**Hand-over after the customer visit: radio-controlled stunt car on four double-row omni wheels**

The customer is a consumer toy brand that has its range made under contract. It wants a show-off car for children from six, styled as a racing coupé with a rear wing and lit front lamps. It would sell 100,000 a year.

What it must do:
- Drive, spin on the spot and drift, indoors and on dusty patios.
- Keep moving if it tips back or lands on its roof.
- Reach 1.2 m/s and climb a short 30° play ramp.
- Clear a 12 mm carpet strip and the ramp's crest.
- Blow visible water mist from the tail, from at least 5 ml of water, with no hot surface. Drips must stay away from the battery.

Limits:
- 205 × 185 × 90 mm overall, for the gift box.
- 550 g with battery.
- A child's hand presses 110 N on the roof, or 70 N spread over the wing.
- A 0.5 m fall onto its wheels must leave it driving.
- Electric toy safety to EN 62115. The battery cover opens only with a tool, and its fastenings stay captive.

It must take the brand's own rechargeable cell, which is charged outside the car. The cell is 3.7 V, 800 mAh, 14.5 mm in diameter and 52 mm long, weighs 21 g, gives 6 A continuously and has an XT30 plug on a short lead. The brand's 2.4 GHz handset is a separate job.

The cost aim is 9 US dollars ex works, without handset and packing. The buyer compares quotes by the cent, so anything bought four or eight times per car will be questioned.

The maker is a contract toy moulder. The tooling budget doesn't stretch to separate left and right, or front and rear, versions of the same thing. Assembly is by hand on a line, with screwdrivers and simple fixtures. Nothing may need shimming or adjusting.

The designer's answer:

## What the brief asks of the drive

At 550 g on a 30° ramp the car needs 0.55 × 9.81 × sin 30° = 2.7 N of push.

For the 0.5 m fall I give each wheel a quarter of the mass: 0.1375 kg × 9.81 × 0.5 m = 0.67 J. If tread, pin, spokes and shaft give 4 mm together, the peak is 2 × 0.67 / 0.004, or about 340 N on one wheel. The 4 mm is an assumption to test.

## Choices that set the layout

| Question | Chosen | Alternative and why it loses |
|---|---|---|
| Drive | A motor for each wheel | With one motor per side and the same gearing, the ramp takes 2.7 × 32.5 / (2 × 32.3 × 0.75) = 1.8 mN·m from each, 70 % of stall torque; with four it takes 35 % |
| Upside down | A small roller in the wing | 90 mm wheels, which would reach past the wing, would add about 200 g by scaling an estimated 56 g wheel; that breaks 550 g |
| Cell | Across the car | Lengthwise, its 52 mm don't fit the 27 mm between the motor housings |
| Roller pins | Trapped between two wheel halves | Closed holes in one spider need a side core for each roller |
| Mist | Vibrating mesh disc, 1.5 W | A heated wick has the hot surface that the brief forbids |

The car steers by the speed difference between its sides. The free rollers let the wheels slip sideways, so there is no linkage.

The motors lie across the car, two per axle and tail to tail. Each is 30 mm from its axle. Adding 11.5 mm of housing and 12.5 mm of half battery bay gives 54 mm, so the wheelbase is 110 mm.

With 65 mm wheels the floor is 16 mm below the axles. I take the ramp's top as level, which the buyer must confirm. Astride the ramp's crest, the crest lies 32.5/cos 15° − 55 × tan 15° = 18.9 mm below them, so the floor clears it by 2.9 mm.

## From a 130-size motor to the wheel

The motor gives 2.6 mN·m and draws 1.5 A at stall. Four stalled motors and the mist stage would draw 6.6 A, more than the cell's 6 A. The drivers therefore limit each motor to 1 A, or 1.73 mN·m, and the whole car draws 4.7 A at most.

Three spur stages of module 0.5 (8:22, 10:28 and 10:42) give 32.3:1. At 75 % efficiency each wheel gets 1.73 × 32.3 × 0.75 = 42 mN·m. Four wheels push 5.2 N, nearly twice the ramp's need. Free speed is 15,000 / 32.3 = 464 rpm, or 1.6 m/s.

The cost aim decides the axle. A steel shaft in ball bearings would mean four shafts and eight bearings per car. Instead the last gear, its journals and the wheel's hexagon are one moulding in glass-filled polyamide, running in the gear case itself. At the bearing's mouth the shaft has 88 mm³ of section, and the outer row is 29 mm further out: 340 × 29 / 88 = 112 MPa. That is fine for dry material but about the limit once it has taken up moisture, and a landing on fewer wheels asks more. The shaft therefore stays open: an 11 mm journal instead of 10 mm, with bearing and socket to match, would give 340 × 29 / 119 = 83 MPa.

The gear case splits in the plane of its shafts. One half, turned over, closes the other, so a single tool makes all four halves.

## Wheels that roll sideways

Each wheel has two rows of four rollers, set 45° apart. A 25.4 mm tread covers about 45° of the rim, so one row takes over as the other lets go.

The roller's bore is 2.2 mm in the middle and 2.48 mm at its ends, as its two core pins need draft. Under load the 2 mm pin bows 0.14 mm before the bore's ends touch it. That takes 48 × 205,000 × 0.785 × 0.14 / 27.4³ = 53 N and stresses the pin to about 460 MPa. Soft wire would stay bent, so these pins are hardened to 38 HRC.

Four screws close each row. A 7.5 mm hexagon drives the wheel and one central screw holds it.

## Landing on its back

The wing roller's top is 78.2 mm above the floor. Upside down, the car rests on it and on the front wheels, which drive. The roof clears the floor by about 8 mm and the wing's end plates by 1.7 mm. When the car tips back, the roller again touches first.

## Water above, battery below

The tank sits in the tail, with the disc right behind the port. A wick feeds the disc, and a spring holds the wick against it. The tank holds about 7 ml. Beneath it a walled sump drains through two floor slots. The battery has its own roofed bay; the drainage test must cover the 5.8 × 11 mm hole in that roof, for the lead.

The bay's lid is held only at its two ends, by a hook and the screw, 62.6 mm apart. In the 0.5 m fall the cell bears on it with 0.021 × 340 / 0.1375 = 52 N. Taken as an even load, that would bow a plain 1.5 mm lid by 5 × 52 × 62.6³ / (384 × 2,200 × 6.1) = 12 mm. The hook holds by 1.4 mm and would spring out, leaving the cell open to a child. Two lengthwise ribs beside the cell, 2.5 mm high, therefore make the lid 4.7 times as stiff. It then bows 2.7 mm, which draws the hook in by only 0.3 mm.

## Pieces, materials and processes

At 100,000 a year, moulds pay for nearly everything.

| Pieces | Material | Process and what it asks |
|---|---|---|
| Tub, canopy, rear panel, battery lid | ABS | Injection moulded in colour; walls mostly 1.5 to 1.8 mm, drafted sides |
| Shell | ABS | Moulded; the only painted piece |
| Wing, lenses | PC | Moulded with lugs or pegs for heat staking |
| Wheel carriers, retainers | ABS | Moulded, parted in the plane of the roller pins |
| Roller tread and core | TPE on PP | Moulded separately; the tread is stretched on |
| Gear case | ABS | Moulded; the bearings are formed by the core |
| Pinion, first, second gear | Acetal, PA6, acetal | Moulded; unlike materials run together |
| Output shaft | PA6-GF30 | Moulded, cored from both ends |
| Wing roller | Acetal | Moulded, parted at mid-width |
| Gear and wing pins; roller pins | Steel C10C; 23MnB4 | Cut from wire, plated; roller pins also hardened |
| Tank and base | ABS | Moulded, ultrasonically welded |
| Filler plug, disc seal | Silicone | Pressed |
| Filler seal | Foam | Die cut |
| Wick spring | Stainless steel 304 | Coiled |
| Board | FR4 | Etched, placed and soldered |

Motors, switch, LEDs, mist disc, wick, connectors and screws are bought.

## Leads

No wire crosses a moving joint. Motors, switch, lamps and mist disc have different plugs, so that each kind has a socket of its own. The battery connector is on a lead that lifts out of the bay.

## Building and repairing it

1. Fit the lid's insert and the switch to the tub.
2. Fill, grease and close each gearbox with its own two screws, run it on the bench, then screw it into the tub.
3. Add the finished mist unit and the board, and plug in the leads.
4. Build canopy, lenses, lamps and wing onto the shell. Plug in the lamps, lower the shell and drive four screws from below.
5. Fit the filler plug, the wheels, the cell and the lid.

One screw frees a wheel. Four free the top, once the filler plug is out. Nothing is shimmed or adjusted: the gear case sets the gears' centres, and the board tunes the mist disc.

## Check against the brief

| Target | Verdict |
|---|---|
| 205 × 185 × 90 mm | Met: 184.8 × 164.8 × 78.2 mm over nose, treads and wing roller |
| 550 g | To be weighed: the design figure is 430 g, but a piece-by-piece estimate gives 490 g |
| 1.2 m/s | To be tested: 1.6 m/s free, less under load |
| 30° ramp | Push met, 5.2 against 2.7 N; grip to be tested. It exceeds the motors' continuous rating, so only short climbs |
| Drive, spin, drift | To be tested; the layout allows all three |
| Moves on its roof or tipped back | To be tested |
| 12 mm strip, ramp's crest | Met: the lowest point, the switch knob, is 14.6 mm up, and the floor clears the crest by 2.9 mm if the ramp's top is level |
| 110 N on the roof | To be tested. Two cross ribs pass it to the deck, and the shell settles on the axle bearings |
| 70 N on the wing | Blade about 30 MPa, half of PC's yield; posts and deck to be tested |
| 0.5 m fall | Open: thicken the output shaft's journal, then test |
| Mist, 5 ml, no hot surface | Volume met, about 7 ml; mist and drainage to be tested. There is no heater; the disc's temperature is to be measured, also run dry |
| Brand's cell | Met: size, plug and 4.7 A against 6 A |
| Tool-only cover, captive fastenings | The screw needs a screwdriver and stays on the lid; whether the lid stays shut in a fall is to be tested |
| EN 62115 | To be tested |
| 9 dollars | Not costed; the quote must justify the four motors and the 32 screws in the wheel rows. One-piece output shafts, moulded bearings, identical drives and a single painted piece serve it |

Weak spots, still open:
- The rollers' axes are tangent to the rim, so the car has no powered side thrust and nothing holds it across a slope. If it slips off the ramp in trials, the ramp needs side walls, a question for the buyer.
- There is no brake; gear drag stops it. Should it run back on the ramp, the drivers must short the motors, which slows it but doesn't hold it.
- The gear case has no seals, only grease and a closed joint. Patios call for a dust run before release; if grit passes the journals, each needs a felt ring.

design.py (build123d, millimetres) builds the pieces and their assembly, and ends with product, the parts list, where each made piece names the folder of its shop programs. Its other words: bodies: what moves as one, the first standing still; joins: how the copies of a body hold; joints: a tree, each at 0 in the pose drawn; stops: copies that meet at the end of a range; couples: gears, screws, belts and cables; rolls: how it runs on the floor; springs: their two ends; cables: drawn only; order: each copy with the way it comes from, and how far; show: about six seconds of the product at work; along: threaded on before the wire is fixed; yearly: how many are made in a year; spec: the ratings, loads, sizes and flows of such a product; turn: leaves its place by turning; drives: what moves each axis. Part 1 of 3:

FILE: design.py
"""Radio-controlled stunt car on four double-row omni wheels. x forward, y to the left, z up."""

from functools import cache
from math import acos, cos, pi, radians, sin, sqrt, tan

from build123d import *


# Mouldings
WALL = 1.5
DRAFT, FINE_DRAFT = 1.0, 0.6
LEAD_IN = 0.4
GAP = 0.15  # round the axle bearings, on which the shell comes to rest under a hand's weight

# Tapping screws: thread, length; each engages two diameters or more
SCREW, CASE_SCREW, HUB_SCREW = (2.2, 6), (2.2, 8), (2.6, 12)
RETAINER_SCREW, PANEL_SCREW, SWITCH_SCREW = (2, 6), (1.4, 6), (1.7, 4)
PILOT_D, CLEAR_D, HEAD_ROOM_D, BOSS_D = 1.75, 2.4, 4.8, 4.8

# Running gear
WHEEL_R = 32.5
AXLE_X, AXLE_Z, WHEEL_Y = 55, WHEEL_R, 64.5
ROW_OFFSET, ARMS = 8.4, 4
ARM_PITCH = 360 / ARMS
CORNERS = {"rear right": (-1, -1, 18), "front right": (1, -1, -21), "rear left": (-1, 1, 54), "front left": (1, 1, 33)}  # end, side, angle of the outer arms

# Rollers
ROLLER_AT, TREAD_L, CORE_L = 23, 25.4, 27
CORE_END_D, BORE_END_D, BORE_MID_D, TREAD_STRETCH = 12, 11.4, 13.9, 0.3
CORE_TUBE_D, CORE_RIB, CORE_RIB_AT = 4.4, 0.9, (-8, -4, 0, 4, 8)
POCKETS, POCKET_W, POCKET_FROM, POCKET_TO, POCKET_DEPTH = 8, 4.2, 1.9, 11.3, 0.7
PIN_D, PIN_CHAMFER, RUNNING_BORE, ROLLER_PIN_L = 2, 0.2, 2.2, 32

# Carriers and retainers; heights count from the plane of the pins
HEAD_SIDE, HEAD_TIP_R, HEAD_R, HALF_T = 13.7, 30.5, 31.2, 3.6
NECK_W, SPOKE_ROOT, SPOKE_W = 3.4, 9, 8.8  # the neck clears the treads by 0.5, and the cores' rims by more
HEAD_SCREW_R, HEAD_PILOT_DEPTH, HEAD_SEAT = 25.5, 4.5, 2
RELIEF_FOOT, RELIEF_TOP, PAD_R, PAD_TOP = 2.8, 4.8, 2.6, 5.4
RELIEF_INSET = (0.7, 1.8, 0.2)  # from the head's flanks, its rim and the spoke
COLLAR_D, COLLAR_TOP, COLLAR_BORE = 7.6, 4.3, 5
HUB_D, HUB_TOP, DISH_D, DISH_FLOOR = 23, 6, 18.8, 4.3
DISH_STEP_D, DISH_STEP_TOP = 16.8, 4.9
HUB_RIBS, HUB_RIB_W, HUB_RIB_TOP, EYE_D, WELL_D = 10, 1.1, 5.6, 8, 5.7
BARREL_D, BARREL_TOP = 22, 2 * ROW_OFFSET - HALF_T
CORING, CORING_END, PILOT_BORE, PILOT_RIB = 2.4, 18.5, 13.8, 1.2
KEY_AF, KEY_R, KEY_FLOOR = 8.4, 2.4, 1.6  # square key between the rows
KEY_GAP = 0.1  # the hub screw draws the rows together, then clamps key and socket floor on the shaft's end
HEX_AF, SOCKET_PLAY = 7.5, 0.08
SOCKET_Y, HEX_Y, SHAFT_END_Y = 45, 52, 60  # the journal runs on into the hub, so that the hexagon takes little bending
INNER_ROW_Y, OUTER_ROW_Y = WHEEL_Y - ROW_OFFSET, WHEEL_Y + ROW_OFFSET
SOCKET_FLOOR, KEY_END_Y = SHAFT_END_Y - INNER_ROW_Y, SHAFT_END_Y + WALL + KEY_GAP

# Gear train: module 0.5, 20 degree involute, 32.3 to 1
MODULE, PRESSURE_ANGLE, SHIFT = 0.5, 20, 0.3
STAGES = ((8, 22), (10, 28), (10, 42))  # driving and driven teeth, from the motor on
SPANS = [MODULE * sum(stage) / 2 for stage in STAGES]
SECOND_AT, FIRST_AT, MOTOR_AT = SPANS[2], SPANS[2] + SPANS[1], sum(SPANS)  # from the axle
GEAR_Y, GEAR_L = 30.2, 6.6
PINION_W, PINION_BORE = 3.8, 1.95  # the usual bore for a 2 mm motor shaft: 2.5 % of strain
FIRST_W, SECOND_W, OUTPUT_W, THRUST = 3, 2.3, 3, 0.25
THRUST_D, GATE_RELIEF_D, GATE_RELIEF_DEPTH = 6, 4.6, 0.6  # a compound gear's hub bears round a relief in the case, where its gate's vestige runs free
GEAR_PIN_Y, GEAR_PIN_L = 28.4, 10
# Output shaft: 88 mm3 of section at the bearing's mouth, 29 inboard of the outer row; 340 N on one wheel give 110 MPa
JOURNAL_D, INNER_JOURNAL_D, JOURNAL_PLAY, SHAFT_START_Y = 10, 8.6, 0.15, 20
SHAFT_CORE_D, SHAFT_CORE_L, ROOT_R, WEB_T = 5, 30, 0.6, 1.4
THRUST_RING, THRUST_RING_H = (6.6, 8), 0.5  # radii; on both faces of the last gear, they keep its teeth off the case
HUB_PILOT_D, HUB_CLEAR_D = 2.3, 2.8  # glass-filled polyamide takes a wider pilot than ABS

# Motor: type 130 can, with its shaft ordered 7 long
CAN_D, CAN_FLATS, CAN_L, MOTOR_FACE_Y = 20.1, 15.1, 25, 27.6
NOSE_BOSS, TAIL_BOSS, MOTOR_SHAFT_L = (6.15, 1.7), (10, 2.3), 7
TAG_X, TAG_Y, TAG_H = 4, 4.3, 2.2

# Gear case, split in the plane of its shafts; x counts from the axle toward the motor
CASE_WALL, WELL_DEPTH, FLANGE_T = 1.4, 8, 1.6
DRUM_R, DRUM_Y = 11.4, (29.4, 34)  # the well of the last gear
WELL_PLAN = ((0, 30), (33.2, 30), (33.2, 35), (26.1, 35), (26.1, 37), (0, 37))
CASE_PLAN = ((-1.4, MOTOR_FACE_Y), (34.6, MOTOR_FACE_Y), (34.6, 36.4), (29.7, 36.4), (24, 39.1), (-1.4, 39.1))
BEARING_D, INNER_BEARING_D, BEARING_Y = 13, 11.4, (18.3, 44)
CASE_SCREWS_AT, CASE_SCREW_Y, CASE_PEG_AT, PEG_D = (-9.3, 14.5), 23, 8.3, 2
CASE_PAD, CASE_PAD_H = 4, 1.2  # round the outer screws; under the gearbox their sockets fit over the tub's posts
CLOSING_AT, CLOSING_BOSS_H = (13.5, 15.5), 5.6  # one screw from above and one from below close the gearbox by itself
FORK_AT, FORK_SLOT, FORK_H, FORK_PRONG = MOTOR_AT - 4.5, 1.8, 3.6, (3, 1.3)  # forks that grip a pair of leads
TIE_AT, TIE_H = 10.3, 7  # a rib from side to side takes the bending from the overhung wheels
MOTOR_VENT_X, MOTOR_VENT_Y, BED_RIB_Y = (MOTOR_AT - 1.8, MOTOR_AT + 5), (15, 25), 13

# Body
SEAM_Z, DECK_Z, FLOOR_Z = 33.5, 55.5, 16.5
TAIL_X, HALF_W, TAIL_R, BEVEL = -84, 41, 6.5, 3.1
HIPS = ((-30.5, HALF_W), (-6.5, 30), (10.8, 30), (26, HALF_W))
WAIST_W, DECK_WAIST = 38.5, 28.8  # half widths at the seam and on the deck
WAIST = [(x + (to - x) * (HALF_W - WAIST_W) / (HALF_W - y), WAIST_W) for (x, _), (to, y) in (HIPS[:2], HIPS[:1:-1])]
NOSE = ((74, HALF_W), (87, 33), (95, 20))
BONNET = ((44, DECK_Z), (58, 53), (NOSE[-1][0], 38))
SPINE_W, SPINE_TOP, SPINE_R, SPINE_END, SPINE_FOOT = 25.2, 61, 6, -59, -53
GROOVE_Y, GROOVE_W, GROOVE_DEPTH, GROOVE_FOOT = 8.4, 0.7, 0.3, 53
FIN_PLAN = ((-80.3, 9), (-66, 9), (-64, 21), (-55, 29), (-55.5, 37.1), (-73.8, 37.1), (-80.3, 14))
FIN_RIDGE = ((8, 57.4), (13.5, 58.2), (20.7, 61.8), (35.6, 58.1), (37.6, 56.6))
FIN_DRAFT = 12
DIMPLE_AT, DIMPLE_SIZE, DIMPLE_DEPTH = (-44.2, 26.3), (7, 6.2), 1.2
AXLE_PADS = ((-AXLE_X, 37), (AXLE_X, 28))  # x, length
AXLE_PAD_OUT, AXLE_PAD_H, AXLE_PAD_R = 1, 11, 3
POST_AT, POST_D, POST_TOP, POST_SOCKET_Z = (-78.2, 8.3), 7.2, 68, 63.5
BODY_SCREWS = ((-72.5, 31, 45), (75, 25, 36.5))  # x, y, height of the joint
BODY_PILOT_ENDS = (56.5, 44)

# Tub
KEEL = ((TAIL_X, 25.5), (-75.5, FLOOR_Z), (78, FLOOR_Z), (NOSE[-1][0], 28))
BILGE_R = 4
DIFFUSER_RIBS, DIFFUSER_PITCH, DIFFUSER_W = 5, 6, 2
DIFFUSER = ((-82.6, 24), (-77.6, 15.7), (-66, 15.7), (-62, FLOOR_Z + 0.3))
SKID_AT, SKID_SIZE, SKID_Z = (-68.6, 27), (16.2, 16.6), 15.7
DRAIN_AT, DRAIN_D = (-80, 32.3), 2
PORT_LIP_R, PORT_LIP_OUT = 12.4, 0.5
SUMP_X, SUMP_W, SUMP_TOP, SUMP_WALL = -52, 35, 25, 1.2  # a walled sump under the tank catches drips
SUMP_SLOT_X, SUMP_SLOT = -69, (9, 3)  # two slots between the diffuser's ribs empty it
TABS_AT, TAB_W, TAB_UP = (-17, 17), 1.4, 2.5
POST_PILOT_DEPTH, POST_CORE_D = 5.5, 2.9  # tall posts are cored from below

# Battery bay, lid and switch
CELL_D, CELL_L, CELL_AT = 14.5, 52, (-3.3, 4, 25.35)  # IEC 14500 with its protection board
BAY_W, BAY_Y, BAY_ROOF = 22, (-25, 31.5), 33
CURB_X, CURB_Z = (2.3, 3.5), 30.3  # under the roof, it keeps the cell out of the connector's channel
XT30, XT30_LENGTHS, XT30_PITCH, XT30_CUP = (5.2, 10.2), (10.7, 4.4, 6), 5, (2.2, 2.5)  # section; socket, plug's grip, nose; solder cups
XT30_AT = (7.8, 1, FLOOR_Z + WALL + XT30[1] / 2)  # where socket and plug meet
LEAD_HOLE_Y = 15.3  # in the roof; the socket passes it
LID_END, LID_SCREW_Y, LID_CUP_TOP, LID_SEAT, TONGUE_W, TONGUE_L = -33.4, -29.5, 19.7, 1.2, 8, 1.5
LID_RIB, LID_RIB_AT = (1.2, 2.5), 6.4  # width and height; distance from the cell's axis, so that they pass under its flanks and its lead
NAIL_NOTCH, KERB_TOP = (2.2, 8), 25
LID_SCREW, LID_WAIST, LID_LIP_D = (2, 8), (1.4, 4.6), 1.6  # M2, screwed once through the lid's lip; its waist then runs free there, and it stays captive
INSERT, INSERT_Z = (3, 4), 23.5  # diameter and height; M2 heat-set insert
SWITCH_X, SWITCH_Z, SWITCH_HOLES, SWITCH_THROW = 50, 21.6, 15, 3  # SS12F15G7 slide switch
SWITCH_BODY, SWITCH_KNOB, SWITCH_PLATE_T = (5.6, 11.4, 5), (2.9, 2.9, 7), 0.5

# Board with JST sockets
BOARD_SIZE, BOARD_R, BOARD_T, BOARD_Z = (30, 66), 2, 1.6, 39
BOARD_POST = (9.5, 24)
BOARD_SCREWS = ((BOARD_POST[0], -BOARD_POST[1]), (-BOARD_POST[0], BOARD_POST[1]))
PH = dict(pitch=2.0, ends=3.9, width=4.5, height=6, off=0.55, hole=0.75)  # JST PH, 2 A
XH = dict(pitch=2.5, ends=4.9, width=5.75, height=7, off=0.525, hole=1.0)  # JST XH, 3 A
REAR_ROW_X, FRONT_ROW_X, MOTOR_SOCKET_Y, SWITCH_SOCKET_Y, LAMP_SOCKET_Y = -12, 11.5, 6, 9, 17.2
SUPPLY_PADS, SUPPLY_HOLE = ((2.6, 11.8), (7.2, 11.8)), 1.15  # plus, minus
GRIP_HOLES, GRIP_HOLE = ((5.4, 19.6), (7.9, 19.6)), 1.5  # the supply lead is threaded through them, so that a pull spares its solder
AERIAL_AT, AERIAL_L = (2.4, -24.7), 31  # a quarter wave at 2.4 GHz

# Canopy: x, half width at the deck, half width of the roof, height of the roof
CANOPY = ((-50.5, 15.5, 13, 56.9), (-44.5, 20, 16, 58.5), (-34, 21.6, 13.2, 61.6), (-25, 22.3, 11.5, 63.9),
          (-13, 23, 12.3, 63.6), (1, 23.5, 14.3, 62.4), (18, 23, 17.3, 60.7), (34, 21, 16.2, 59), (44, 17.6, 13.5, 57.8),
          (55, 18.2, 13.2, 55.8), (66, 18.8, 13, 51.9), (76, 15, 11, 47.2))
CANOPY_WALL, CANOPY_LAND, SHOULDER_R, CANOPY_STEP = 1.8, 1.2, 2.5, 6
REAR_WINDOW = ((-53, 17.6), (-28.2, 8.8))
SIDE_WINDOW = ((-45.5, 26), (-45.5, 20.6), (-23.5, 13.8), (-13, 15.2), (7, 18.8), (8.6, 26))
HATCH = ((-20.5, 9.3), (-2.6, 11.8))
LOUVRES = (((-17.3, 6), (-6, 9.5)), ((-17.1, 2.1), (-6.1, 5.5)))
LOUVRE_W, LOUVRE_DEPTH, PANEL_LINE = 1.2, 0.8, 0.3
ARROW = ((-11, 0), (-6, 1.9), (-6, -1.9))
HINGE_AT, HINGE_SIZE = (0.3, 5.7), (4.2, 3.4)
SCOOP = ((7.5, 2.6, 13, 2.2), (22, 2.4, 12.2, 1.5), (36, 2.2, 10.2, 0.7), (49, 2, 8, -0.2))  # x, inner y, outer y, depth
SLIT = ((18.5, 15.6), (36, 12), (53.4, 8.7), (53.4, 10.1), (36, 13.3), (18.5, 16.2))
CANOPY_SCREWS, CANOPY_SEAT_Z = (-24, 28), 53
CANOPY_RIBS, CANOPY_RIB_W = (-13, 3), 0.9  # cross ribs stand on the deck and bear a hand on the crown

# Lenses and lamps
LENS_Y, LENS_W, LENS_X = 29.6, 10.4, (38.8, 68)
LENS_CREST = ((38.8, 55.3), (44, 56.3), (50, 56.7), (58, 55), (68, 51))
LENS_RIBS, LENS_RIB_H, LENS_WALL = 12, 0.7, 1.3
LENS_FLOOR = ((35, 54.2), (69, 47))
LENS_PEGS, LENS_PEG_D, STAKE_HEAD = ((41.8, 50.2), (63.5, 46)), 2, (3.4, 0.8)  # x, lower end of its hole
LAMP_AT, LAMP_SEAT_Z, LAMP_D = (50, 27.6), 49.2, 3  # 3 mm LED

# Wing
WING_Z, WING_Y = 70.3, 31.8  # its parting line, inside of the end plates
BLADE = ((-86.3, WING_Z), (-86.2, 69.7), (-81.4, POST_TOP), (-73.2, POST_TOP), (-73, WING_Z), (-73.1, 70.7), (-85.8, 72.4))
BLADE_ROOT = ((-86.9, WING_Z), (-86.8, 69.3), (-81.5, 67.4), (-72.6, 67.4), (-72.4, WING_Z), (-72.5, 71.3), (-86.4, 73.2))
BLADE_ROOT_W = 1.2
END_PLATE = ((-88.3, WING_Z), (-88, 67), (-85, 65.6), (-70.6, 66.9), (-69, WING_Z), (-70.6, 72.6), (-84.3, 76.6), (-88, 74))
END_PLATE_SECTION = ((0, 0), (0.15, -5), (1.5, -5), (1.7, -1.6), (2.7, 0), (1.7, 1.6), (1.5, 6.5), (0.2, 6.5))
WING_PLATE = ((-80, 12.4), (-74, 12.4), (-68.8, 6))
WING_PLATE_Z = (69.2, 72)
WING_STEPS = ((21.4, 9, 73.2), (14, 7.4, 75.4))  # width, length, top
WING_STEP_X, KNUCKLE_R, WING_PEG_D = -87.2, 2.7, 4.4
WING_PILOT_D = 1.9  # polycarbonate takes a wider pilot than ABS
WING_ROLLER_AT, WING_ROLLER_R, WING_ROLLER_W = (-83.6, 72), 6.2, 5.2  # the car runs on it when it rears or lies on its back
WING_ROLLER_RIM, WING_ROLLER_HUB_D, WING_SLOT_W, BLOCK_WALL = 1.3, 4.4, 5.8, 1
PIN_CAP = (4, 1.8, 0.8)  # two lugs are heat-staked over each end of the roller's pin

# Rear panel and mist unit
PORT_Z, PORT_D, PORT_DISH_D, PORT_BOSS_D = 40.2, 7, 12, 20
PANEL_W, PANEL_TOP, PANEL_R, PANEL_T, PANEL_BOSS = 55.4, 47.5, 3, 3, 0.8
PANEL_BACK_X = TAIL_X + PANEL_T
PANEL_GAP, PANEL_FLANGE, PANEL_FLANGE_T, PANEL_FLOOR, PANEL_SEAT = 0.3, 1.2, 1, 1.4, 2.4
EAR_Y, EAR_D = 9.75, 9
VENT_Y, VENT_Z, VENT_BARS = (15.2, 25.4), (40.2, 44.4), (15.8, 19.6, 23.4)
EAR_BOSS_D, FENCE_T, FENCE_H = 4.2, 1.1, 1.5  # fences on the panel's back locate it on the tank's ears
DISC_D, DISC_T = 16, 0.6
SOLDER_R, SOLDER_SPOT, LEADS_AT, LEAD_NOTCH = 5.6, (1.4, 0.6), 45, 3.2  # the disc's leads leave its dry face at this angle
SEAL_D, SEAL_BORE, SEAL_T, SEAL_SQUEEZE = 17, 13.6, 1.5, 0.3  # a grommet whose two lips hold only the disc's rim, squeezed 20 %
TANK_X, TANK_W, TANK_Z, TANK_WALL = (-77.9, -56.8), 34, (34.4, 51.9), 1.3
DISC_X = PANEL_BACK_X + SEAL_T - SEAL_SQUEEZE
WET_X = DISC_X + DISC_T
DISC_SEAT_X = WET_X + SEAL_T - SEAL_SQUEEZE
APRON_X, TANK_SEAT_WALL = DISC_SEAT_X + 1, 2.1
EAR_PILOT_X = PANEL_BACK_X + PANEL_SCREW[1] - PANEL_SEAT + 0.6
KEEPERS = ((-74, -69), (-61.2, TANK_X[1] - 1))  # ribs over the wick and over the spring's end
TANK_EAR, FOOT_T = (-72, 21.4), 1.5
WELD_RIDGE = (0.5, 0.4)  # width and height of the energy director
WICK_D, WICK_L, SPRING_D, SPRING_WIRE, SPRING_L, SPRING_FREE = 6, 12, 5, 0.35, 9, 10.5  # unloaded, the wick still ends inside the disc's seat
FILLER_X, FILLER_D, FILLER_BORE, FILLER_TOP = -64.5, 7.4, 5, 60.6
FILLER_SEAL_D, FILLER_SEAL_BORE, FILLER_SEAL_T, FILLER_SEAL_SQUEEZE, FILLER_COLLAR_D = 13.6, 7.1, 3, 1, 11  # what overflows stays outside the shell
PLUG_CAP_D, PLUG_CAP_T, PLUG_L, PLUG_SQUEEZE = 9.4, 1, 5, 0.3
BREATHER_D = 0.6  # lets air in as the water goes, and is too fine to leak

RATIO = 1
for driving, driven in STAGES:
    RATIO *= driven / driving
CUT = Mode.SUBTRACT


# ---------------------------------------------------------------- sketches and features that many pieces use

def lean(height, draft=DRAFT):
    return abs(height) * tan(radians(draft))


def between(rows, x):
    """The value at x on the straight lines through rows of (x, value)."""
    (x0, v0), (x1, v1) = next(((a, b) for a, b in zip(rows, rows[1:]) if x <= b[0]), rows[-2:])
    return v0 + (v1 - v0) * (x - x0) / (x1 - x0)


def polar(r, angle):
    return r * cos(radians(angle)), r * sin(radians(angle))


def pair(x, y):
    return (x, -y), (x, y)


def both_sides(half):
    """An anticlockwise outline from its left half, given from tail to nose."""
    return [(x, -y) for x, y in half] + list(reversed(half))


def inset(points, by):
    """An anticlockwise outline with each edge moved inward."""
    def inward(a, b):
        return Vector(a[1] - b[1], b[0] - a[0]).normalized()
    normals = [inward(a, b) for a, b in zip(points, [*points[1:], points[0]])]
    moved = [Vector(p) + (m + n) * (by / (1 + m.dot(n))) for p, m, n in zip(points, [normals[-1], *normals], normals)]
    return [(p.X, p.Y) for p in moved]


def outline(points, radius=0, rounded=None):
    """A polygon; its corners, or those listed in rounded, take the radius."""
    area = sum(a[0] * b[1] - a[1] * b[0] for a, b in zip(points, [*points[1:], points[0]]))
    with BuildSketch() as sketch:
        Polygon(*(points if area > 0 else points[::-1]), align=None)
        if radius:
            fillet([sketch.vertices().sort_by_distance(p)[0] for p in rounded or points], radius)
    return sketch.sketch


def discs(d, *places):
    with BuildSketch() as sketch:
        with Locations(*places or [(0, 0)]):
            Circle(d / 2)
    return sketch.sketch


def slabs(length, width, *places, radius=0, turn=0):
    with BuildSketch() as sketch:
        with Locations(*places or [(0, 0)]):
            if radius:
                RectangleRounded(length, width, radius, rotation=turn)
            else:
                Rectangle(length, width, rotation=turn)
    return sketch.sketch


def patch(xs, ys, radius=0):
    return slabs(abs(xs[1] - xs[0]), abs(ys[1] - ys[0]), (sum(xs) / 2, sum(ys) / 2), radius=radius)


def hexagons(radius, *places):
    with BuildSketch() as sketch:
        with Locations(*places or [(0, 0)]):
            RegularPolygon(radius, 6)
    return sketch.sketch


def around(sketch, count=ARMS):
    return [face.rotate(Axis.Z, 360 * k / count) for k in range(count) for face in sketch.faces()]


def left_and_right(sketch):
    return [*sketch.faces(), *(Face(f.outer_wire().mirror(Plane.XZ)) for f in sketch.faces())]


def rise(sketch, start, end, draft=DRAFT, mode=Mode.ADD):
    """Extrudes a plan from height start to end and drafts its sides, so that it narrows on the way."""
    root = Plane((0, 0, start), z_dir=(0, 0, end - start))
    solids = [Solid.extrude(face.moved(Pos(Z=start)), (0, 0, end - start)) for face in (sketch if isinstance(sketch, list) else sketch.faces())]
    add([s.draft([f for f in s.faces() if abs(f.normal_at().Z) < 0.5], root, draft) if draft else s for s in solids], mode=mode)


def across(sketch, start, end, mode=Mode.ADD):
    """Extrudes a side view (x, z) from y = start to end."""
    extrude(Plane.XZ.offset(-start) * sketch, amount=end - start, dir=(0, 1, 0), mode=mode)


def along(sketch, start, end, mode=Mode.ADD):
    """Extrudes an end view (y, z) from x = start to end."""
    extrude(Plane.YZ.offset(start) * sketch, amount=end - start, dir=(1, 0, 0), mode=mode)


def turned(profile, mode=Mode.ADD):
    """Revolves a half section (r, z) about z."""
    revolve(Plane.XZ * (outline(profile) if isinstance(profile, list) else profile), Axis.Z, mode=mode)


def bore(d, start, end, *places, lead=LEAD_IN):
    """A cored hole from its mouth at height start, with a lead-in."""
    way = 1 if end > start else -1
    rise(discs(d, *places), start, end, 0 if abs(end - start) < 8 else FINE_DRAFT, CUT)
    rise(discs(d + 2 * lead, *places), start, start + way * lead * 1.2, 45, CUT)


# ---------------------------------------------------------------- wheels

def tread_radius(t):
    """The barrel follows the wheel's circle."""
    return sqrt(WHEEL_R ** 2 - t ** 2) - ROLLER_AT


def barrel(end_r, mid_r):
    with BuildSketch() as sketch:
        with BuildLine():
            ThreePointArc((end_r, -TREAD_L / 2), (mid_r, 0), (end_r, TREAD_L / 2))
            Polyline((end_r, TREAD_L / 2), (0, TREAD_L / 2), (0, -TREAD_L / 2), (end_r, -TREAD_L / 2))
        make_face()
    return sketch.sketch


def tread_pocket():
    """One U-shaped pocket, deepest near the middle of the roller and running out toward its end."""
    start = Vector(tread_radius(POCKET_FROM) - POCKET_DEPTH, 0, POCKET_FROM)
    run = Vector(tread_radius(POCKET_TO), 0, POCKET_TO) - start
    floor = Plane(start, x_dir=run, z_dir=Vector(run.Z, 0, -run.X))
    with BuildPart() as part:
        with BuildSketch(floor):
            with Locations((run.length / 2 + 0.5, 0)):
                RectangleRounded(run.length + 1, POCKET_W - 0.5, POCKET_W / 3)
        extrude(amount=2, taper=-20)
    return part.part


def make_tread():
    pocket = tread_pocket()
    with BuildPart() as part:
        turned(barrel(tread_radius(TREAD_L / 2), tread_radius(0)))
        fillet(part.edges().filter_by(lambda e: e.is_closed), 0.4)
        turned(barrel((BORE_END_D - TREAD_STRETCH) / 2, (BORE_MID_D - TREAD_STRETCH) / 2), CUT)
        with PolarLocations(0, POCKETS):
            add(pocket, mode=CUT)
        with PolarLocations(0, POCKETS, start_angle=180 / POCKETS):
            add(pocket, rotation=(180, 0, 0), mode=CUT)
    return part.part


def make_roller_core():
    """A ribbed spool that fills the tread; its end discs keep the tread on and take the thrust."""
    ribs = (-TREAD_L / 2 + 0.1, *CORE_RIB_AT, TREAD_L / 2 - 0.1)
    with BuildPart() as part:
        turned(barrel(BORE_END_D / 2, BORE_MID_D / 2))
        for low, high in zip(ribs, ribs[1:]):
            z0, z1, out = low + CORE_RIB / 2, high - CORE_RIB / 2, BORE_MID_D / 2 + 0.5
            bay = outline([(CORE_RIB / 2, z0), (out, z0 - lean(out)), (out, z1 + lean(out)), (CORE_RIB / 2, z1)])
            across(bay, -out, out, CUT)
            across(bay.mirror(Plane.YZ), -out, out, CUT)
        Cylinder(CORE_TUBE_D / 2, TREAD_L)
        for way in (-1, 1):
            rim = (CORE_END_D / 2, way * (CORE_L / 2 - lean(CORE_END_D / 2 - PIN_D, 2)))
            turned(outline([(0, way * TREAD_L / 2), (rim[0], way * TREAD_L / 2), rim, (PIN_D, way * CORE_L / 2), (0, way * CORE_L / 2)], 0.45, [rim]))
        for way in (-1, 1):
            rise(discs(RUNNING_BORE), 0, way * CORE_L / 2, -FINE_DRAFT, CUT)
    return part.part


def make_pin(length):
    with BuildPart() as part:
        Cylinder(PIN_D / 2, length)
        chamfer(part.edges().filter_by(GeomType.CIRCLE), PIN_CHAMFER)
    return part.part


def make_roller_pin():
    return make_pin(ROLLER_PIN_L)


def arm(by=0.0, rim_by=0.0, spoke_by=0.0):
    """One spoke with its anchor-shaped head, whose flanks face the ends of two rollers."""
    apex, rim, neck = (HEAD_SIDE + by) * sqrt(2), HEAD_R - rim_by, NECK_W / 2 - spoke_by
    tip_y = (sqrt(2 * (HEAD_TIP_R - rim_by) ** 2 - apex ** 2) - apex) / 2
    half = [(SPOKE_ROOT, SPOKE_W / 2 - spoke_by), (apex + neck, neck), (apex + tip_y, tip_y)]
    with BuildSketch() as sketch:
        with BuildLine():
            Polyline(*reversed(half), *[(x, -y) for x, y in half])
            ThreePointArc((apex + tip_y, -tip_y), (rim, 0), half[-1])
        make_face()
    return sketch.sketch


def head_places():
    return [polar(HEAD_SCREW_R, k * ARM_PITCH) for k in range(ARMS)]


def spider():
    """Four arms, as all wheel halves have them."""
    with BuildPart() as part:
        rise(arm(), 0, HALF_T, 2)
        fillet(part.edges().filter_by(lambda e: e.center().Z > 0.1 and e.center().X > SPOKE_ROOT + 1), 0.5)
    return [part.part.rotate(Axis.Z, k * ARM_PITCH) for k in range(ARMS)]


def core_spider():
    """Channels in the spokes, and half-round seats for the roller pins."""
    flank = ((SPOKE_ROOT, SPOKE_W / 2), (HEAD_SIDE * sqrt(2) + NECK_W / 2, NECK_W / 2))
    channel = [(x, between(flank, x) - 1.2) for x in (HUB_D / 2 + 0.3, CORING_END)]
    rise(around(outline(both_sides(channel), 0.6)), 0, CORING, 2, CUT)
    with PolarLocations(ROLLER_AT, ARMS, start_angle=ARM_PITCH / 2):
        Cylinder(PIN_D / 2, ROLLER_PIN_L + 0.3, rotation=(90, 0, 0), mode=CUT)


def make_outer_carrier():
    key_end = KEY_END_Y - OUTER_ROW_Y
    with BuildPart() as part:
        add(spider())
        rise(around(arm(*RELIEF_INSET)), RELIEF_FOOT, RELIEF_TOP, 12)
        rise(around(hexagons(PAD_R, (HEAD_SCREW_R + 0.1, 0))), RELIEF_TOP, PAD_TOP, 25)
        rise(discs(HUB_D), 0, HUB_TOP, 2)
        fillet(part.edges().group_by(Axis.Z)[-1], 0.4)
        rise(discs(DISH_D), HUB_TOP, DISH_STEP_TOP, 8, CUT)
        rise(discs(DISH_STEP_D), DISH_STEP_TOP, DISH_FLOOR, 8, CUT)
        rise(around(patch((EYE_D / 2 - 1, DISH_D / 2 + 0.3), (-HUB_RIB_W / 2, HUB_RIB_W / 2)), HUB_RIBS), DISH_FLOOR, HUB_RIB_TOP, 5)
        rise(discs(EYE_D), DISH_FLOOR, HUB_TOP, 5)
        rise(discs(HUB_D - 2 * WALL), 0, DISH_FLOOR - WALL, 2, CUT)
        rise(slabs(KEY_AF, KEY_AF, radius=KEY_R), DISH_FLOOR - WALL, key_end, FINE_DRAFT)
        chamfer(part.edges().group_by(Axis.Z)[0], LEAD_IN)
        rise(around(patch((KEY_AF / 2 - 0.5, PILOT_BORE / 2 - 0.05), (-PILOT_RIB / 2, PILOT_RIB / 2))), DISH_FLOOR - WALL, 1 - HALF_T, FINE_DRAFT)
        rise(discs(WELL_D), HUB_TOP, key_end + KEY_FLOOR, FINE_DRAFT, CUT)
        rise(discs(HUB_CLEAR_D), key_end, key_end + KEY_FLOOR, 0, CUT)
        core_spider()
        bore(0.8 * RETAINER_SCREW[0], 0, HEAD_PILOT_DEPTH, *head_places(), lead=0.3)
    return part.part


def journal_d(y):
    """The outer journal narrows with its draft, and its bearing and the hub's socket with it."""
    return JOURNAL_D - 2 * lean(y - GEAR_Y - OUTPUT_W, FINE_DRAFT)


def make_inner_carrier():
    mouth, hex_from, roof, key_floor = SOCKET_Y - INNER_ROW_Y, HEX_Y - INNER_ROW_Y + 0.2, BARREL_TOP - WALL, SOCKET_FLOOR + WALL
    with BuildPart() as part:
        add(spider())
        rise(discs(BOSS_D, *head_places()), HALF_T, PAD_TOP, 3)
        fillet(part.edges().group_by(Axis.Z)[-1], 0.5)
        rise(discs(BARREL_D), 0, BARREL_TOP)
        rise(discs(BARREL_D - 2 * WALL), 0, roof, mode=CUT)
        rise(discs(PILOT_BORE - 0.1 + 2 * lean(roof, FINE_DRAFT)), roof, mouth, FINE_DRAFT)
        chamfer(part.edges().group_by(Axis.Z)[0], LEAD_IN)
        rise(slabs(KEY_AF + 0.1, KEY_AF + 0.1, radius=KEY_R, turn=ARM_PITCH / 2), BARREL_TOP, key_floor, FINE_DRAFT, CUT)
        rise(slabs(KEY_AF + 0.8, KEY_AF + 0.8, radius=KEY_R + 0.4, turn=ARM_PITCH / 2), BARREL_TOP, BARREL_TOP - 0.5, 45, CUT)
        wide, narrow = ((journal_d(y) + SOCKET_PLAY) / 2 for y in (SOCKET_Y, HEX_Y))
        turned([(0, mouth), (wide + 0.3, mouth), (wide, mouth + 0.3), (narrow, hex_from), (narrow - 1.3, hex_from + 1.3), (0, hex_from + 1.3)], CUT)
        rise(hexagons((HEX_AF + SOCKET_PLAY) / sqrt(3)), hex_from, SOCKET_FLOOR, FINE_DRAFT, CUT)
        rise(discs(HUB_CLEAR_D), SOCKET_FLOOR, key_floor, 0, CUT)
        core_spider()
        bore(0.8 * RETAINER_SCREW[0], 0, HEAD_PILOT_DEPTH, *head_places(), lead=0.3)
    return part.part


def make_retainer():
    with BuildPart() as part:
        add(spider())
        rise(discs(COLLAR_D, *head_places()), HALF_T, COLLAR_TOP, 10)
        rise(discs(BARREL_D), 0, HALF_T, 2)
        rise(discs(BARREL_D - 2.6), 0, CORING, 2, CUT)
        rise(discs(PILOT_BORE + 2.8), CORING, 0, 2)
        bore(PILOT_BORE, 0, HALF_T)
        core_spider()
        rise(discs(COLLAR_BORE, *head_places()), COLLAR_TOP, HEAD_SEAT, 3, CUT)
        rise(discs(CLEAR_D, *head_places()), 0, HEAD_SEAT, 0, CUT)
    return part.part


# ---------------------------------------------------------------- gear train

def gear_outline(count, driving):
    """Involute teeth, one on +x. Driving gears are shifted out and shortened; driven ones carry the backlash."""
    shift, addendum, thinning = (SHIFT, 0.85, 0.06) if driving else (-SHIFT, 1, 0.14)
    pitch_r, angle = MODULE * count / 2, radians(PRESSURE_ANGLE)
    base_r, tip_r, root_r = pitch_r * cos(angle), pitch_r + MODULE * (addendum + shift), pitch_r - MODULE * (1.25 - shift)
    start_r = max(base_r, root_r)

    def half_angle(r):
        roll = acos(base_r / r)
        return ((pi / 2 + 2 * shift * tan(angle) - thinning) / count + tan(angle) - angle - tan(roll) + roll) * 180 / pi

    radii = [start_r, (start_r + tip_r) / 2, tip_r]
    step, foot, edges = 360 / count, half_angle(start_r), []
    for at in (k * step for k in range(count)):
        for way in (-1, 1):
            edges.append(Edge.make_three_point_arc(*[polar(r, at + way * half_angle(r)) for r in radii]))
            if start_r > root_r:
                edges.append(Edge.make_line(polar(root_r, at + way * foot), polar(start_r, at + way * foot)))
        edges.append(Edge.make_line(polar(tip_r, at - half_angle(tip_r)), polar(tip_r, at + half_angle(tip_r))))
        edges.append(Edge.make_line(polar(root_r, at + foot), polar(root_r, at + step - foot)))
    return [Face(Wire.combine(edges)[0])]


def make_pinion():
    with BuildPart() as part:
        rise(gear_outline(STAGES[0][0], True), 0, PINION_W, 0)
        bore(PINION_BORE, 0, PINION_W, lead=0.2)
    return part.part


def make_first_gear():
    with BuildPart() as part:
        rise(gear_outline(STAGES[0][1], False), THRUST, THRUST + FIRST_W, 0)
        rise(gear_outline(STAGES[1][0], True), THRUST + FIRST_W, GEAR_L, 0)
        rise(discs(THRUST_D), 0, THRUST, 0)
        bore(RUNNING_BORE - 0.05, 0, GEAR_L, lead=0.2)
    return part.part


def make_second_gear():
    wheel_from = GEAR_L - THRUST - SECOND_W
    with BuildPart() as part:
        rise(gear_outline(STAGES[2][0], True), 0, wheel_from, 0)
        rise(gear_outline(STAGES[1][1], False), wheel_from, GEAR_L - THRUST, 0)
        rise(discs(THRUST_D), GEAR_L - THRUST, GEAR_L, 0)
        bore(RUNNING_BORE - 0.05, GEAR_L, 0, lead=0.2)
    return part.part


def make_output_shaft():
    """The last gear with its thrust rings, both journals and the wheel's hexagon in one piece; z = 0 is the inner end."""
    gear, hex_from, end = (y - SHAFT_START_Y for y in (GEAR_Y, HEX_Y, SHAFT_END_Y))
    (inner, outer), depth = THRUST_RING, (OUTPUT_W - WEB_T) / 2
    with BuildPart() as part:
        rise(gear_outline(STAGES[2][1], False), gear, gear + OUTPUT_W, 0)
        for face, way, d in ((gear, -1, INNER_JOURNAL_D), (gear + OUTPUT_W, 1, JOURNAL_D)):
            top, root = face + way * THRUST_RING_H, (d / 2, face - way * depth)
            turned([(inner - 0.1, face), (inner, top), (outer, top), (outer + 0.1, face)])
            turned(outline([(d / 2, face), root, (inner - 0.25, root[1]), (inner - 0.1, face)], ROOT_R, [root]), CUT)
        rise(discs(INNER_JOURNAL_D), gear, 0, FINE_DRAFT)
        rise(discs(JOURNAL_D), gear + OUTPUT_W, hex_from, FINE_DRAFT)
        rise(discs(journal_d(HEX_Y)), hex_from, hex_from + 1.3, 45)
        rise(hexagons(HEX_AF / sqrt(3)), hex_from, end, FINE_DRAFT)
        chamfer(part.edges().group_by(Axis.Z)[0] + part.edges().group_by(Axis.Z)[-1], 0.3)
        rise(discs(SHAFT_CORE_D), 0, SHAFT_CORE_L, FINE_DRAFT, CUT)
        bore(HUB_PILOT_D, end, SHAFT_CORE_L, lead=0.3)
    return part.part


def make_gear_pin():
    return make_pin(GEAR_PIN_L)


def motor_bed(wall):
    """Half of a trough for both motors, round like their cans."""
    r, end = CAN_D / 2 + 0.05 + wall, MOTOR_FACE_Y + lean(CAN_FLATS / 2) + wall
    with BuildPart() as part:
        rise(patch((MOTOR_AT - r - 1, MOTOR_AT + r + 1), (-end, end)), 0, CAN_FLATS / 2 + wall)
        across(discs(2 * r, (MOTOR_AT, 0)), -end, end, Mode.INTERSECT)
    return part.part


def half_pipe(x, d, ys):
    with BuildPart() as part:
        rise(patch((x - d, x + d), ys), 0, d / 2 + 0.1)
        across(discs(d, (x, 0)), min(ys), max(ys), Mode.INTERSECT)
    return part.part


def case_screw_places():
    return [p for x in CASE_SCREWS_AT for p in pair(x, CASE_SCREW_Y)]


def journal_bores():
    """The room of both output shafts in their bearings."""
    inner_y, outer_y = SHAFT_START_Y - 0.4, BEARING_Y[1] + 1
    steps = [(INNER_JOURNAL_D - 2 * lean(GEAR_Y - inner_y, FINE_DRAFT), inner_y), (INNER_JOURNAL_D, GEAR_Y), (JOURNAL_D, GEAR_Y + OUTPUT_W), (journal_d(outer_y), outer_y)]
    with BuildPart() as part:
        for side in (-1, 1):
            revolve(outline([(0, side * inner_y), *[((d + JOURNAL_PLAY) / 2, side * y) for d, y in steps], (0, side * outer_y)]), Axis.Y)
    return part.solids()


def make_gear_case():
    """One half; turned over, the same piece closes it."""
    bed_top, prong_y = CAN_FLATS / 2 + CASE_WALL, (FORK_SLOT + FORK_PRONG[1]) / 2
    pad_x, pad_y, ear_x, ear_y, bed_x = CASE_SCREWS_AT[0] - CASE_PAD, CASE_SCREW_Y - CASE_PAD, CLOSING_AT[0] - 3, CLOSING_AT[1] - 3, MOTOR_AT - CAN_D / 2
    flange = [(pad_x, pad_y), (ear_x, pad_y), (ear_x, ear_y), (bed_x, ear_y), (bed_x, DRUM_Y[0] - 0.4), (pad_x, DRUM_Y[0] - 0.4)]
    pilot, clearance = pair(*CLOSING_AT)
    inner_wall, outer_wall = WELL_PLAN[0][1], WELL_PLAN[-1][1]
    boss = [(x, pilot[1] + y) for x, y in both_sides([(TIE_AT, BOSS_D / 2), (pilot[0] + BOSS_D / 2, BOSS_D / 2)])]
    forks = [(FORK_AT, side * y + way * prong_y) for y in (SWITCH_SOCKET_Y, LAMP_SOCKET_Y) for side in (-1, 1) for way in (-1, 1)]
    with BuildPart() as stops:  # behind the motors' end caps
        rise(slabs(CAN_D + 2, 1.2, *pair(MOTOR_AT, MOTOR_FACE_Y - CAN_L - 0.8)), 0, bed_top, -FINE_DRAFT)
        add(motor_bed(CASE_WALL / 2), mode=Mode.INTERSECT)
        across(discs(TAIL_BOSS[0] + 0.2, (MOTOR_AT, 0)), -CAN_L, CAN_L, CUT)
    with BuildPart() as part:
        rise(left_and_right(outline(CASE_PLAN)), 0, WELL_DEPTH + CASE_WALL)
        add(motor_bed(CASE_WALL))
        rise(left_and_right(outline(flange, 1, flange[:3])), 0, FLANGE_T, 3)
        rise(left_and_right(patch((pad_x + 0.2, -2), (pad_y + 0.2, DRUM_Y[0] - 0.6), 0.8)), FLANGE_T, FLANGE_T + CASE_PAD_H, 3)
        rise(outline(boss, BOSS_D / 2 - 0.4, boss[1:3]), FLANGE_T, CLOSING_BOSS_H)
        rise(slabs(CASE_WALL + 0.1, 2 * DRUM_Y[0] - 1.2, (TIE_AT, 0)), 0, TIE_H)
        for side in (-1, 1):
            add(half_pipe(0, 2 * (DRUM_R + CASE_WALL), (side * MOTOR_FACE_Y, side * (DRUM_Y[1] + CASE_WALL))))
            add(half_pipe(0, INNER_BEARING_D, (side * BEARING_Y[0], side * DRUM_Y[0])))
            add(half_pipe(0, BEARING_D, (side * DRUM_Y[1], side * BEARING_Y[1])))
            add(half_pipe(0, 2 * DRUM_R, [side * y for y in DRUM_Y]), mode=CUT)
        rise(left_and_right(outline(WELL_PLAN)), 0, WELL_DEPTH, mode=CUT)
        add(motor_bed(0), mode=CUT)
        add(stops.solids())
        rise(slabs(*FORK_PRONG, *forks), bed_top, bed_top + FORK_H, FINE_DRAFT)
        add(journal_bores(), mode=CUT)
        for side in (-1, 1):
            across(discs(NOSE_BOSS[0] + 0.05, (MOTOR_AT, 0)), side * (MOTOR_FACE_Y - 1), side * (GEAR_Y + 1), CUT)
            across(discs(PIN_D, (FIRST_AT, 0), (SECOND_AT, 0)), side * (GEAR_PIN_Y - 0.1), side * (GEAR_PIN_Y + GEAR_PIN_L + 0.1), CUT)
            across(discs(GATE_RELIEF_D, (FIRST_AT, 0)), side * (inner_wall - GATE_RELIEF_DEPTH), side * (inner_wall + 1), CUT)
            across(discs(GATE_RELIEF_D, (SECOND_AT, 0)), side * (outer_wall - 1), side * (outer_wall + GATE_RELIEF_DEPTH), CUT)
        rise(left_and_right(patch(MOTOR_VENT_X, MOTOR_VENT_Y, 0.8)), CAN_FLATS / 2 - 0.5, bed_top, -3, CUT)
        rise(slabs(2 * TAG_X + 3.4, 3.6, *pair(MOTOR_AT, TAG_Y), radius=0.8), CAN_FLATS / 2 - 0.5, bed_top, -3, CUT)
        rise(discs(CLEAR_D, *case_screw_places(), clearance), 0, FLANGE_T, 0, CUT)
        rise(discs(BOSS_D + 0.1, *pair(CASE_SCREWS_AT[0], CASE_SCREW_Y)), FLANGE_T, FLANGE_T + CASE_PAD_H, -10, CUT)
        bore(PILOT_D, 0, CLOSING_BOSS_H, pilot, lead=0.2)
        rise(discs(PEG_D, (CASE_PEG_AT, CASE_SCREW_Y)), 0, 0.2 - FLANGE_T, 8)
        rise(discs(PEG_D + 0.1, (CASE_PEG_AT, -CASE_SCREW_Y)), 0, FLANGE_T, 0, CUT)
    return part.part


# ---------------------------------------------------------------- body

def deck_height(x):
    return between([(TAIL_X, DECK_Z), *BONNET], x)


def under_deck(lower=0.0):
    xs = (TAIL_X - 20, *[x for x, _ in BONNET[:-1]], NOSE[-1][0] + 20)
    with BuildPart() as part:
        across(outline([(xs[0], 0), (xs[-1], 0), *[(x, deck_height(x) - lower) for x in reversed(xs)]]), -2 * HALF_W, 2 * HALF_W)
    return part.part


def rim_of(faces):
    return [e for f in faces for e in f.edges() if sum(e in g.edges() for g in faces) == 1]


def body_plan(half, wall):
    """The outline at the seam, or a line within it, rounded at the tail and at the hips."""
    corners = both_sides(half)
    points = inset(corners, wall)
    blended = [p for p, (x, y) in zip(points, corners) if abs(y) == HALF_W and x <= HIPS[-1][0]]
    return outline(points, TAIL_R - wall, blended)


def axle_pads(wall, way):
    """The raised pads round the axles, above (1) or below (-1) the seam."""
    with BuildPart() as part:
        for x, length in AXLE_PADS:
            rise(slabs(length - 2 * wall, 2 * (HALF_W + AXLE_PAD_OUT - wall), (x, 0)), SEAM_Z, SEAM_Z + way * (AXLE_PAD_H - wall))
        crown = part.edges().filter_by(Axis.Y).group_by(Axis.Z)[-1 if way > 0 else 0]
        fillet(crown, AXLE_PAD_R - wall)
    return part.solids()


def fin(wall):
    ridge = [(y, z - wall * 1.05) for y, z in FIN_RIDGE]
    with BuildPart() as part:
        rise(outline(inset(FIN_PLAN, wall - lean(wall, FIN_DRAFT))), DECK_Z - wall, SPINE_TOP + 1, FIN_DRAFT)
        along(outline([(ridge[0][0], SEAM_Z), *ridge, (ridge[-1][0], SEAM_Z)]), TAIL_X, 0, Mode.INTERSECT)
    return part.part


def spine(wall):
    tail, top = TAIL_X + wall + lean(SPINE_TOP - SPINE_R - SEAM_Z) - 0.05, SPINE_TOP - wall
    side = [(tail - 0.3, SEAM_Z), (tail, top), (SPINE_END - wall / 3, top), (SPINE_FOOT - wall / 3, DECK_Z - wall), (SPINE_FOOT - wall / 3, SEAM_Z)]
    half = SPINE_W / 2 - wall
    with BuildPart() as part:
        rise(outline(both_sides([(TAIL_X + wall, half - 1.2), (TAIL_X + wall + 2.6, half), (SPINE_FOOT, half)])), SEAM_Z, SPINE_TOP + 1)
        across(outline(side, SPINE_R - wall, side[1:2]), -SPINE_W, SPINE_W, Mode.INTERSECT)
    return part.part


@cache
def shell_form(wall=0.0):
    """The faceted upper body, or with a wall the room inside it."""
    bevel, deck = BEVEL - wall * (2 - sqrt(2)), DECK_Z - wall
    waist, ridge = WAIST_W - wall, DECK_WAIST - wall * (sqrt(2) - 1)
    knee = deck - (waist - ridge - lean(deck - SEAM_Z)) / (1 - lean(1))
    flank = [(waist, SEAM_Z), (waist - lean(knee - SEAM_Z), knee), (ridge, deck)]
    with BuildPart() as part:
        rise(body_plan([(TAIL_X, HALF_W), *HIPS, *NOSE], wall), SEAM_Z, DECK_Z + 1)
        add(under_deck(wall), mode=Mode.INTERSECT)
        chamfer(rim_of([f for f in part.faces() if f.normal_at().Z > 0.5]), bevel)
        along(outline(flank + [(-y, z) for y, z in reversed(flank)]), HIPS[0][0] - 2, HIPS[-1][0] + 2)
        add(spine(wall))
        add([fin(wall), fin(wall).mirror(Plane.XZ)])
        add(axle_pads(wall, 1))
    return part.part


def lens_plan(by):
    return patch((LENS_X[0] - by, LENS_X[1] + by), (-LENS_W / 2 - by, LENS_W / 2 + by), 3.5 + by)


def above_lens_floor(lower=0.0):
    xs = (LENS_FLOOR[0][0] - 20, LENS_FLOOR[1][0] + 20)
    return outline([*[(x, between(LENS_FLOOR, x) - lower) for x in xs], (xs[1], 2 * DECK_Z), (xs[0], 2 * DECK_Z)])


def lens_pockets(wall):
    plan = patch((LENS_FLOOR[0][0] - wall, LENS_X[1] + 0.3 + wall), (LENS_Y - LENS_W / 2 - 0.4 - wall, LENS_Y + LENS_W / 2 + 0.4 + wall), 3.8 + wall)
    with BuildPart() as part:
        rise(left_and_right(plan), DECK_Z + 1, SEAM_Z)
        across(above_lens_floor(wall), -HALF_W, HALF_W, Mode.INTERSECT)
    return part.solids()


def panel_outline(by):
    """The rear panel as seen from behind (y, z), grown by a margin."""
    half, top = PANEL_W / 2 + by, PANEL_TOP + by
    corners = [(-half, SEAM_Z - by), (half, SEAM_Z - by), (half - lean(top - SEAM_Z), top), (lean(top - SEAM_Z) - half, top)]
    with BuildSketch() as sketch:
        add(outline(corners, PANEL_R + by, corners[2:]))
        add(discs(PORT_BOSS_D + 2 * by, (0, PORT_Z)))
    return sketch.sketch


def wall_openings(reach):
    """The ways for the rear panel and the four axle bearings, which the seam divides."""
    r = BEARING_D / 2 + GAP
    with BuildPart() as part:
        along(panel_outline(PANEL_GAP), TAIL_X - reach, TAIL_X + WALL + 0.6)
        for x in (-AXLE_X, AXLE_X):
            mouth = [(x - r, AXLE_Z), (x + r, AXLE_Z), (x + r + 0.05, SEAM_Z), (x - r - 0.05, SEAM_Z)]
            for side in (-1, 1):
                across(discs(2 * r, (x, AXLE_Z)), side * (HALF_W - 2), side * (HALF_W + reach))
                across(outline(mouth), side * (HALF_W - 2), side * (HALF_W + reach))
    return part.solids()


@cache
def shell_room():
    """The shell's inside, round all that is sunk into it from above."""
    wells, collar_foot = [(x, 0) for x in CANOPY_SCREWS], TANK_Z[1] + FILLER_SEAL_T - FILLER_SEAL_SQUEEZE
    with BuildPart() as part:
        add(shell_form(WALL))
        rise(discs(FILLER_COLLAR_D, (FILLER_X, 0)), collar_foot, SPINE_TOP, -FINE_DRAFT, CUT)
        rise(discs(FILLER_D + 0.45, (FILLER_X, 0)), collar_foot, SPINE_TOP, FINE_DRAFT)
        rise(discs(FILLER_D + 1.05, (FILLER_X, 0)), collar_foot, collar_foot + 0.36, 45)
        add(lens_pockets(WALL), mode=CUT)
        rise(slabs(*(size + 2 * WALL for size in DIMPLE_SIZE), *pair(*DIMPLE_AT), radius=2.4 + WALL), DECK_Z, DECK_Z - DIMPLE_DEPTH - WALL, 10, CUT)
        rise(discs(BOSS_D + 3, *wells), DECK_Z, CANOPY_SEAT_Z - WALL, 2, CUT)
        rise(discs(HEAD_ROOM_D, *pair(*POST_AT)), DECK_Z, POST_SOCKET_Z - WALL)
        for x, z in LENS_PEGS:
            rise(discs(2.2 * LENS_PEG_D, *pair(x, LENS_Y)), z, between(LENS_FLOOR, x) - 0.7, -2, CUT)
        rise(discs(LAMP_D + 2.6, *pair(*LAMP_AT)), LAMP_SEAT_Z, between(LENS_FLOOR, LAMP_AT[0]) - 0.7, -2, CUT)
    return part.part

def make_shell():
    wells = [(x, 0) for x in CANOPY_SCREWS]
    with BuildPart() as grooves:
        rise(slabs(POST_AT[0] - TAIL_X, GROOVE_W, *pair((POST_AT[0] + TAIL_X) / 2 - 1, GROOVE_Y)), GROOVE_FOOT, SPINE_TOP + 1, -FINE_DRAFT)
        add(spine(GROOVE_DEPTH), mode=CUT)
    with BuildPart() as bosses:
        for x, y, z in BODY_SCREWS:
            rise(discs(BOSS_D, *pair(x, y)), z, SPINE_TOP + 2, -FINE_DRAFT)
        add(shell_form(WALL / 2), mode=Mode.INTERSECT)
    with BuildPart() as part:
        add(shell_form())
        add(grooves.solids(), mode=CUT)
        rise(discs(POST_D, *pair(*POST_AT)), DECK_Z, POST_TOP, FINE_DRAFT)
        add(shell_room(), mode=CUT)
        add(bosses.solids())
        add(lens_pockets(0), mode=CUT)
        add(wall_openings(2), mode=CUT)
        rise(slabs(*DIMPLE_SIZE, *pair(*DIMPLE_AT), radius=2.4), DECK_Z, DECK_Z - DIMPLE_DEPTH, 10, CUT)
        rise(discs(BOSS_D + 0.3, *wells), DECK_Z, CANOPY_SEAT_Z, 2, CUT)
        rise(discs(WING_PEG_D + 0.15, *pair(*POST_AT)), POST_TOP, POST_SOCKET_Z, DRAFT, CUT)
        rise(discs(CLEAR_D, *wells, *pair(*POST_AT)), CANOPY_SEAT_Z - WALL, POST_SOCKET_Z, 0, CUT)
        for x, z in LENS_PEGS:
            rise(discs(LENS_PEG_D + 0.15, *pair(x, LENS_Y)), z, DECK_Z, 0, CUT)
        rise(discs(LAMP_D + 0.15, *pair(*LAMP_AT)), LAMP_SEAT_Z, DECK_Z, 0, CUT)
        for (x, y, z), end in zip(BODY_SCREWS, BODY_PILOT_ENDS):
            bore(PILOT_D, z, end, *pair(x, y))
    return part.part


@cache
def tub_form(wall=0.0):
    """The lower body, or with a wall the room inside it."""
    tail, nose = TAIL_X - 5, NOSE[-1][0] + 5
    keel = [(tail, between(KEEL, tail)), *KEEL[1:3], (nose, between(KEEL, nose)), (nose, DECK_Z), (tail, DECK_Z)]
    with BuildPart() as part:
        rise(body_plan([(TAIL_X, HALF_W), HIPS[0], *WAIST, HIPS[-1], *NOSE], wall), SEAM_Z, FLOOR_Z - 1)
        across(outline(inset(keel, wall), 2 * BILGE_R - wall, KEEL[1:3]), -2 * HALF_W, 2 * HALF_W, Mode.INTERSECT)
        fillet(rim_of([f for f in part.faces() if f.normal_at().Z < -0.3]), BILGE_R - wall)
        add(axle_pads(wall, -1))
    return part.part


def bay(wall):
    """The battery bay with the shelf for the lid's screw, and beside it the notch for a fingernail."""
    half = BAY_W / 2 + wall
    with BuildPart() as part:
        rise(patch((-half, half), (BAY_Y[0] - wall, BAY_Y[1] + wall), 1 + wall), FLOOR_Z, BAY_ROOF + wall)
        rise(patch((-half, half), (LID_END - wall, 0), 1 + wall), FLOOR_Z, LID_CUP_TOP + wall)
        rise(patch((0, half + NAIL_NOTCH[0]), (LID_END - wall, LID_END + NAIL_NOTCH[1] + wall), 1 + wall), FLOOR_Z, LID_CUP_TOP + wall)
    return part.part


def case_posts():
    return [(end * (AXLE_X - x), y) for end in (-1, 1) for x, y in case_screw_places()]
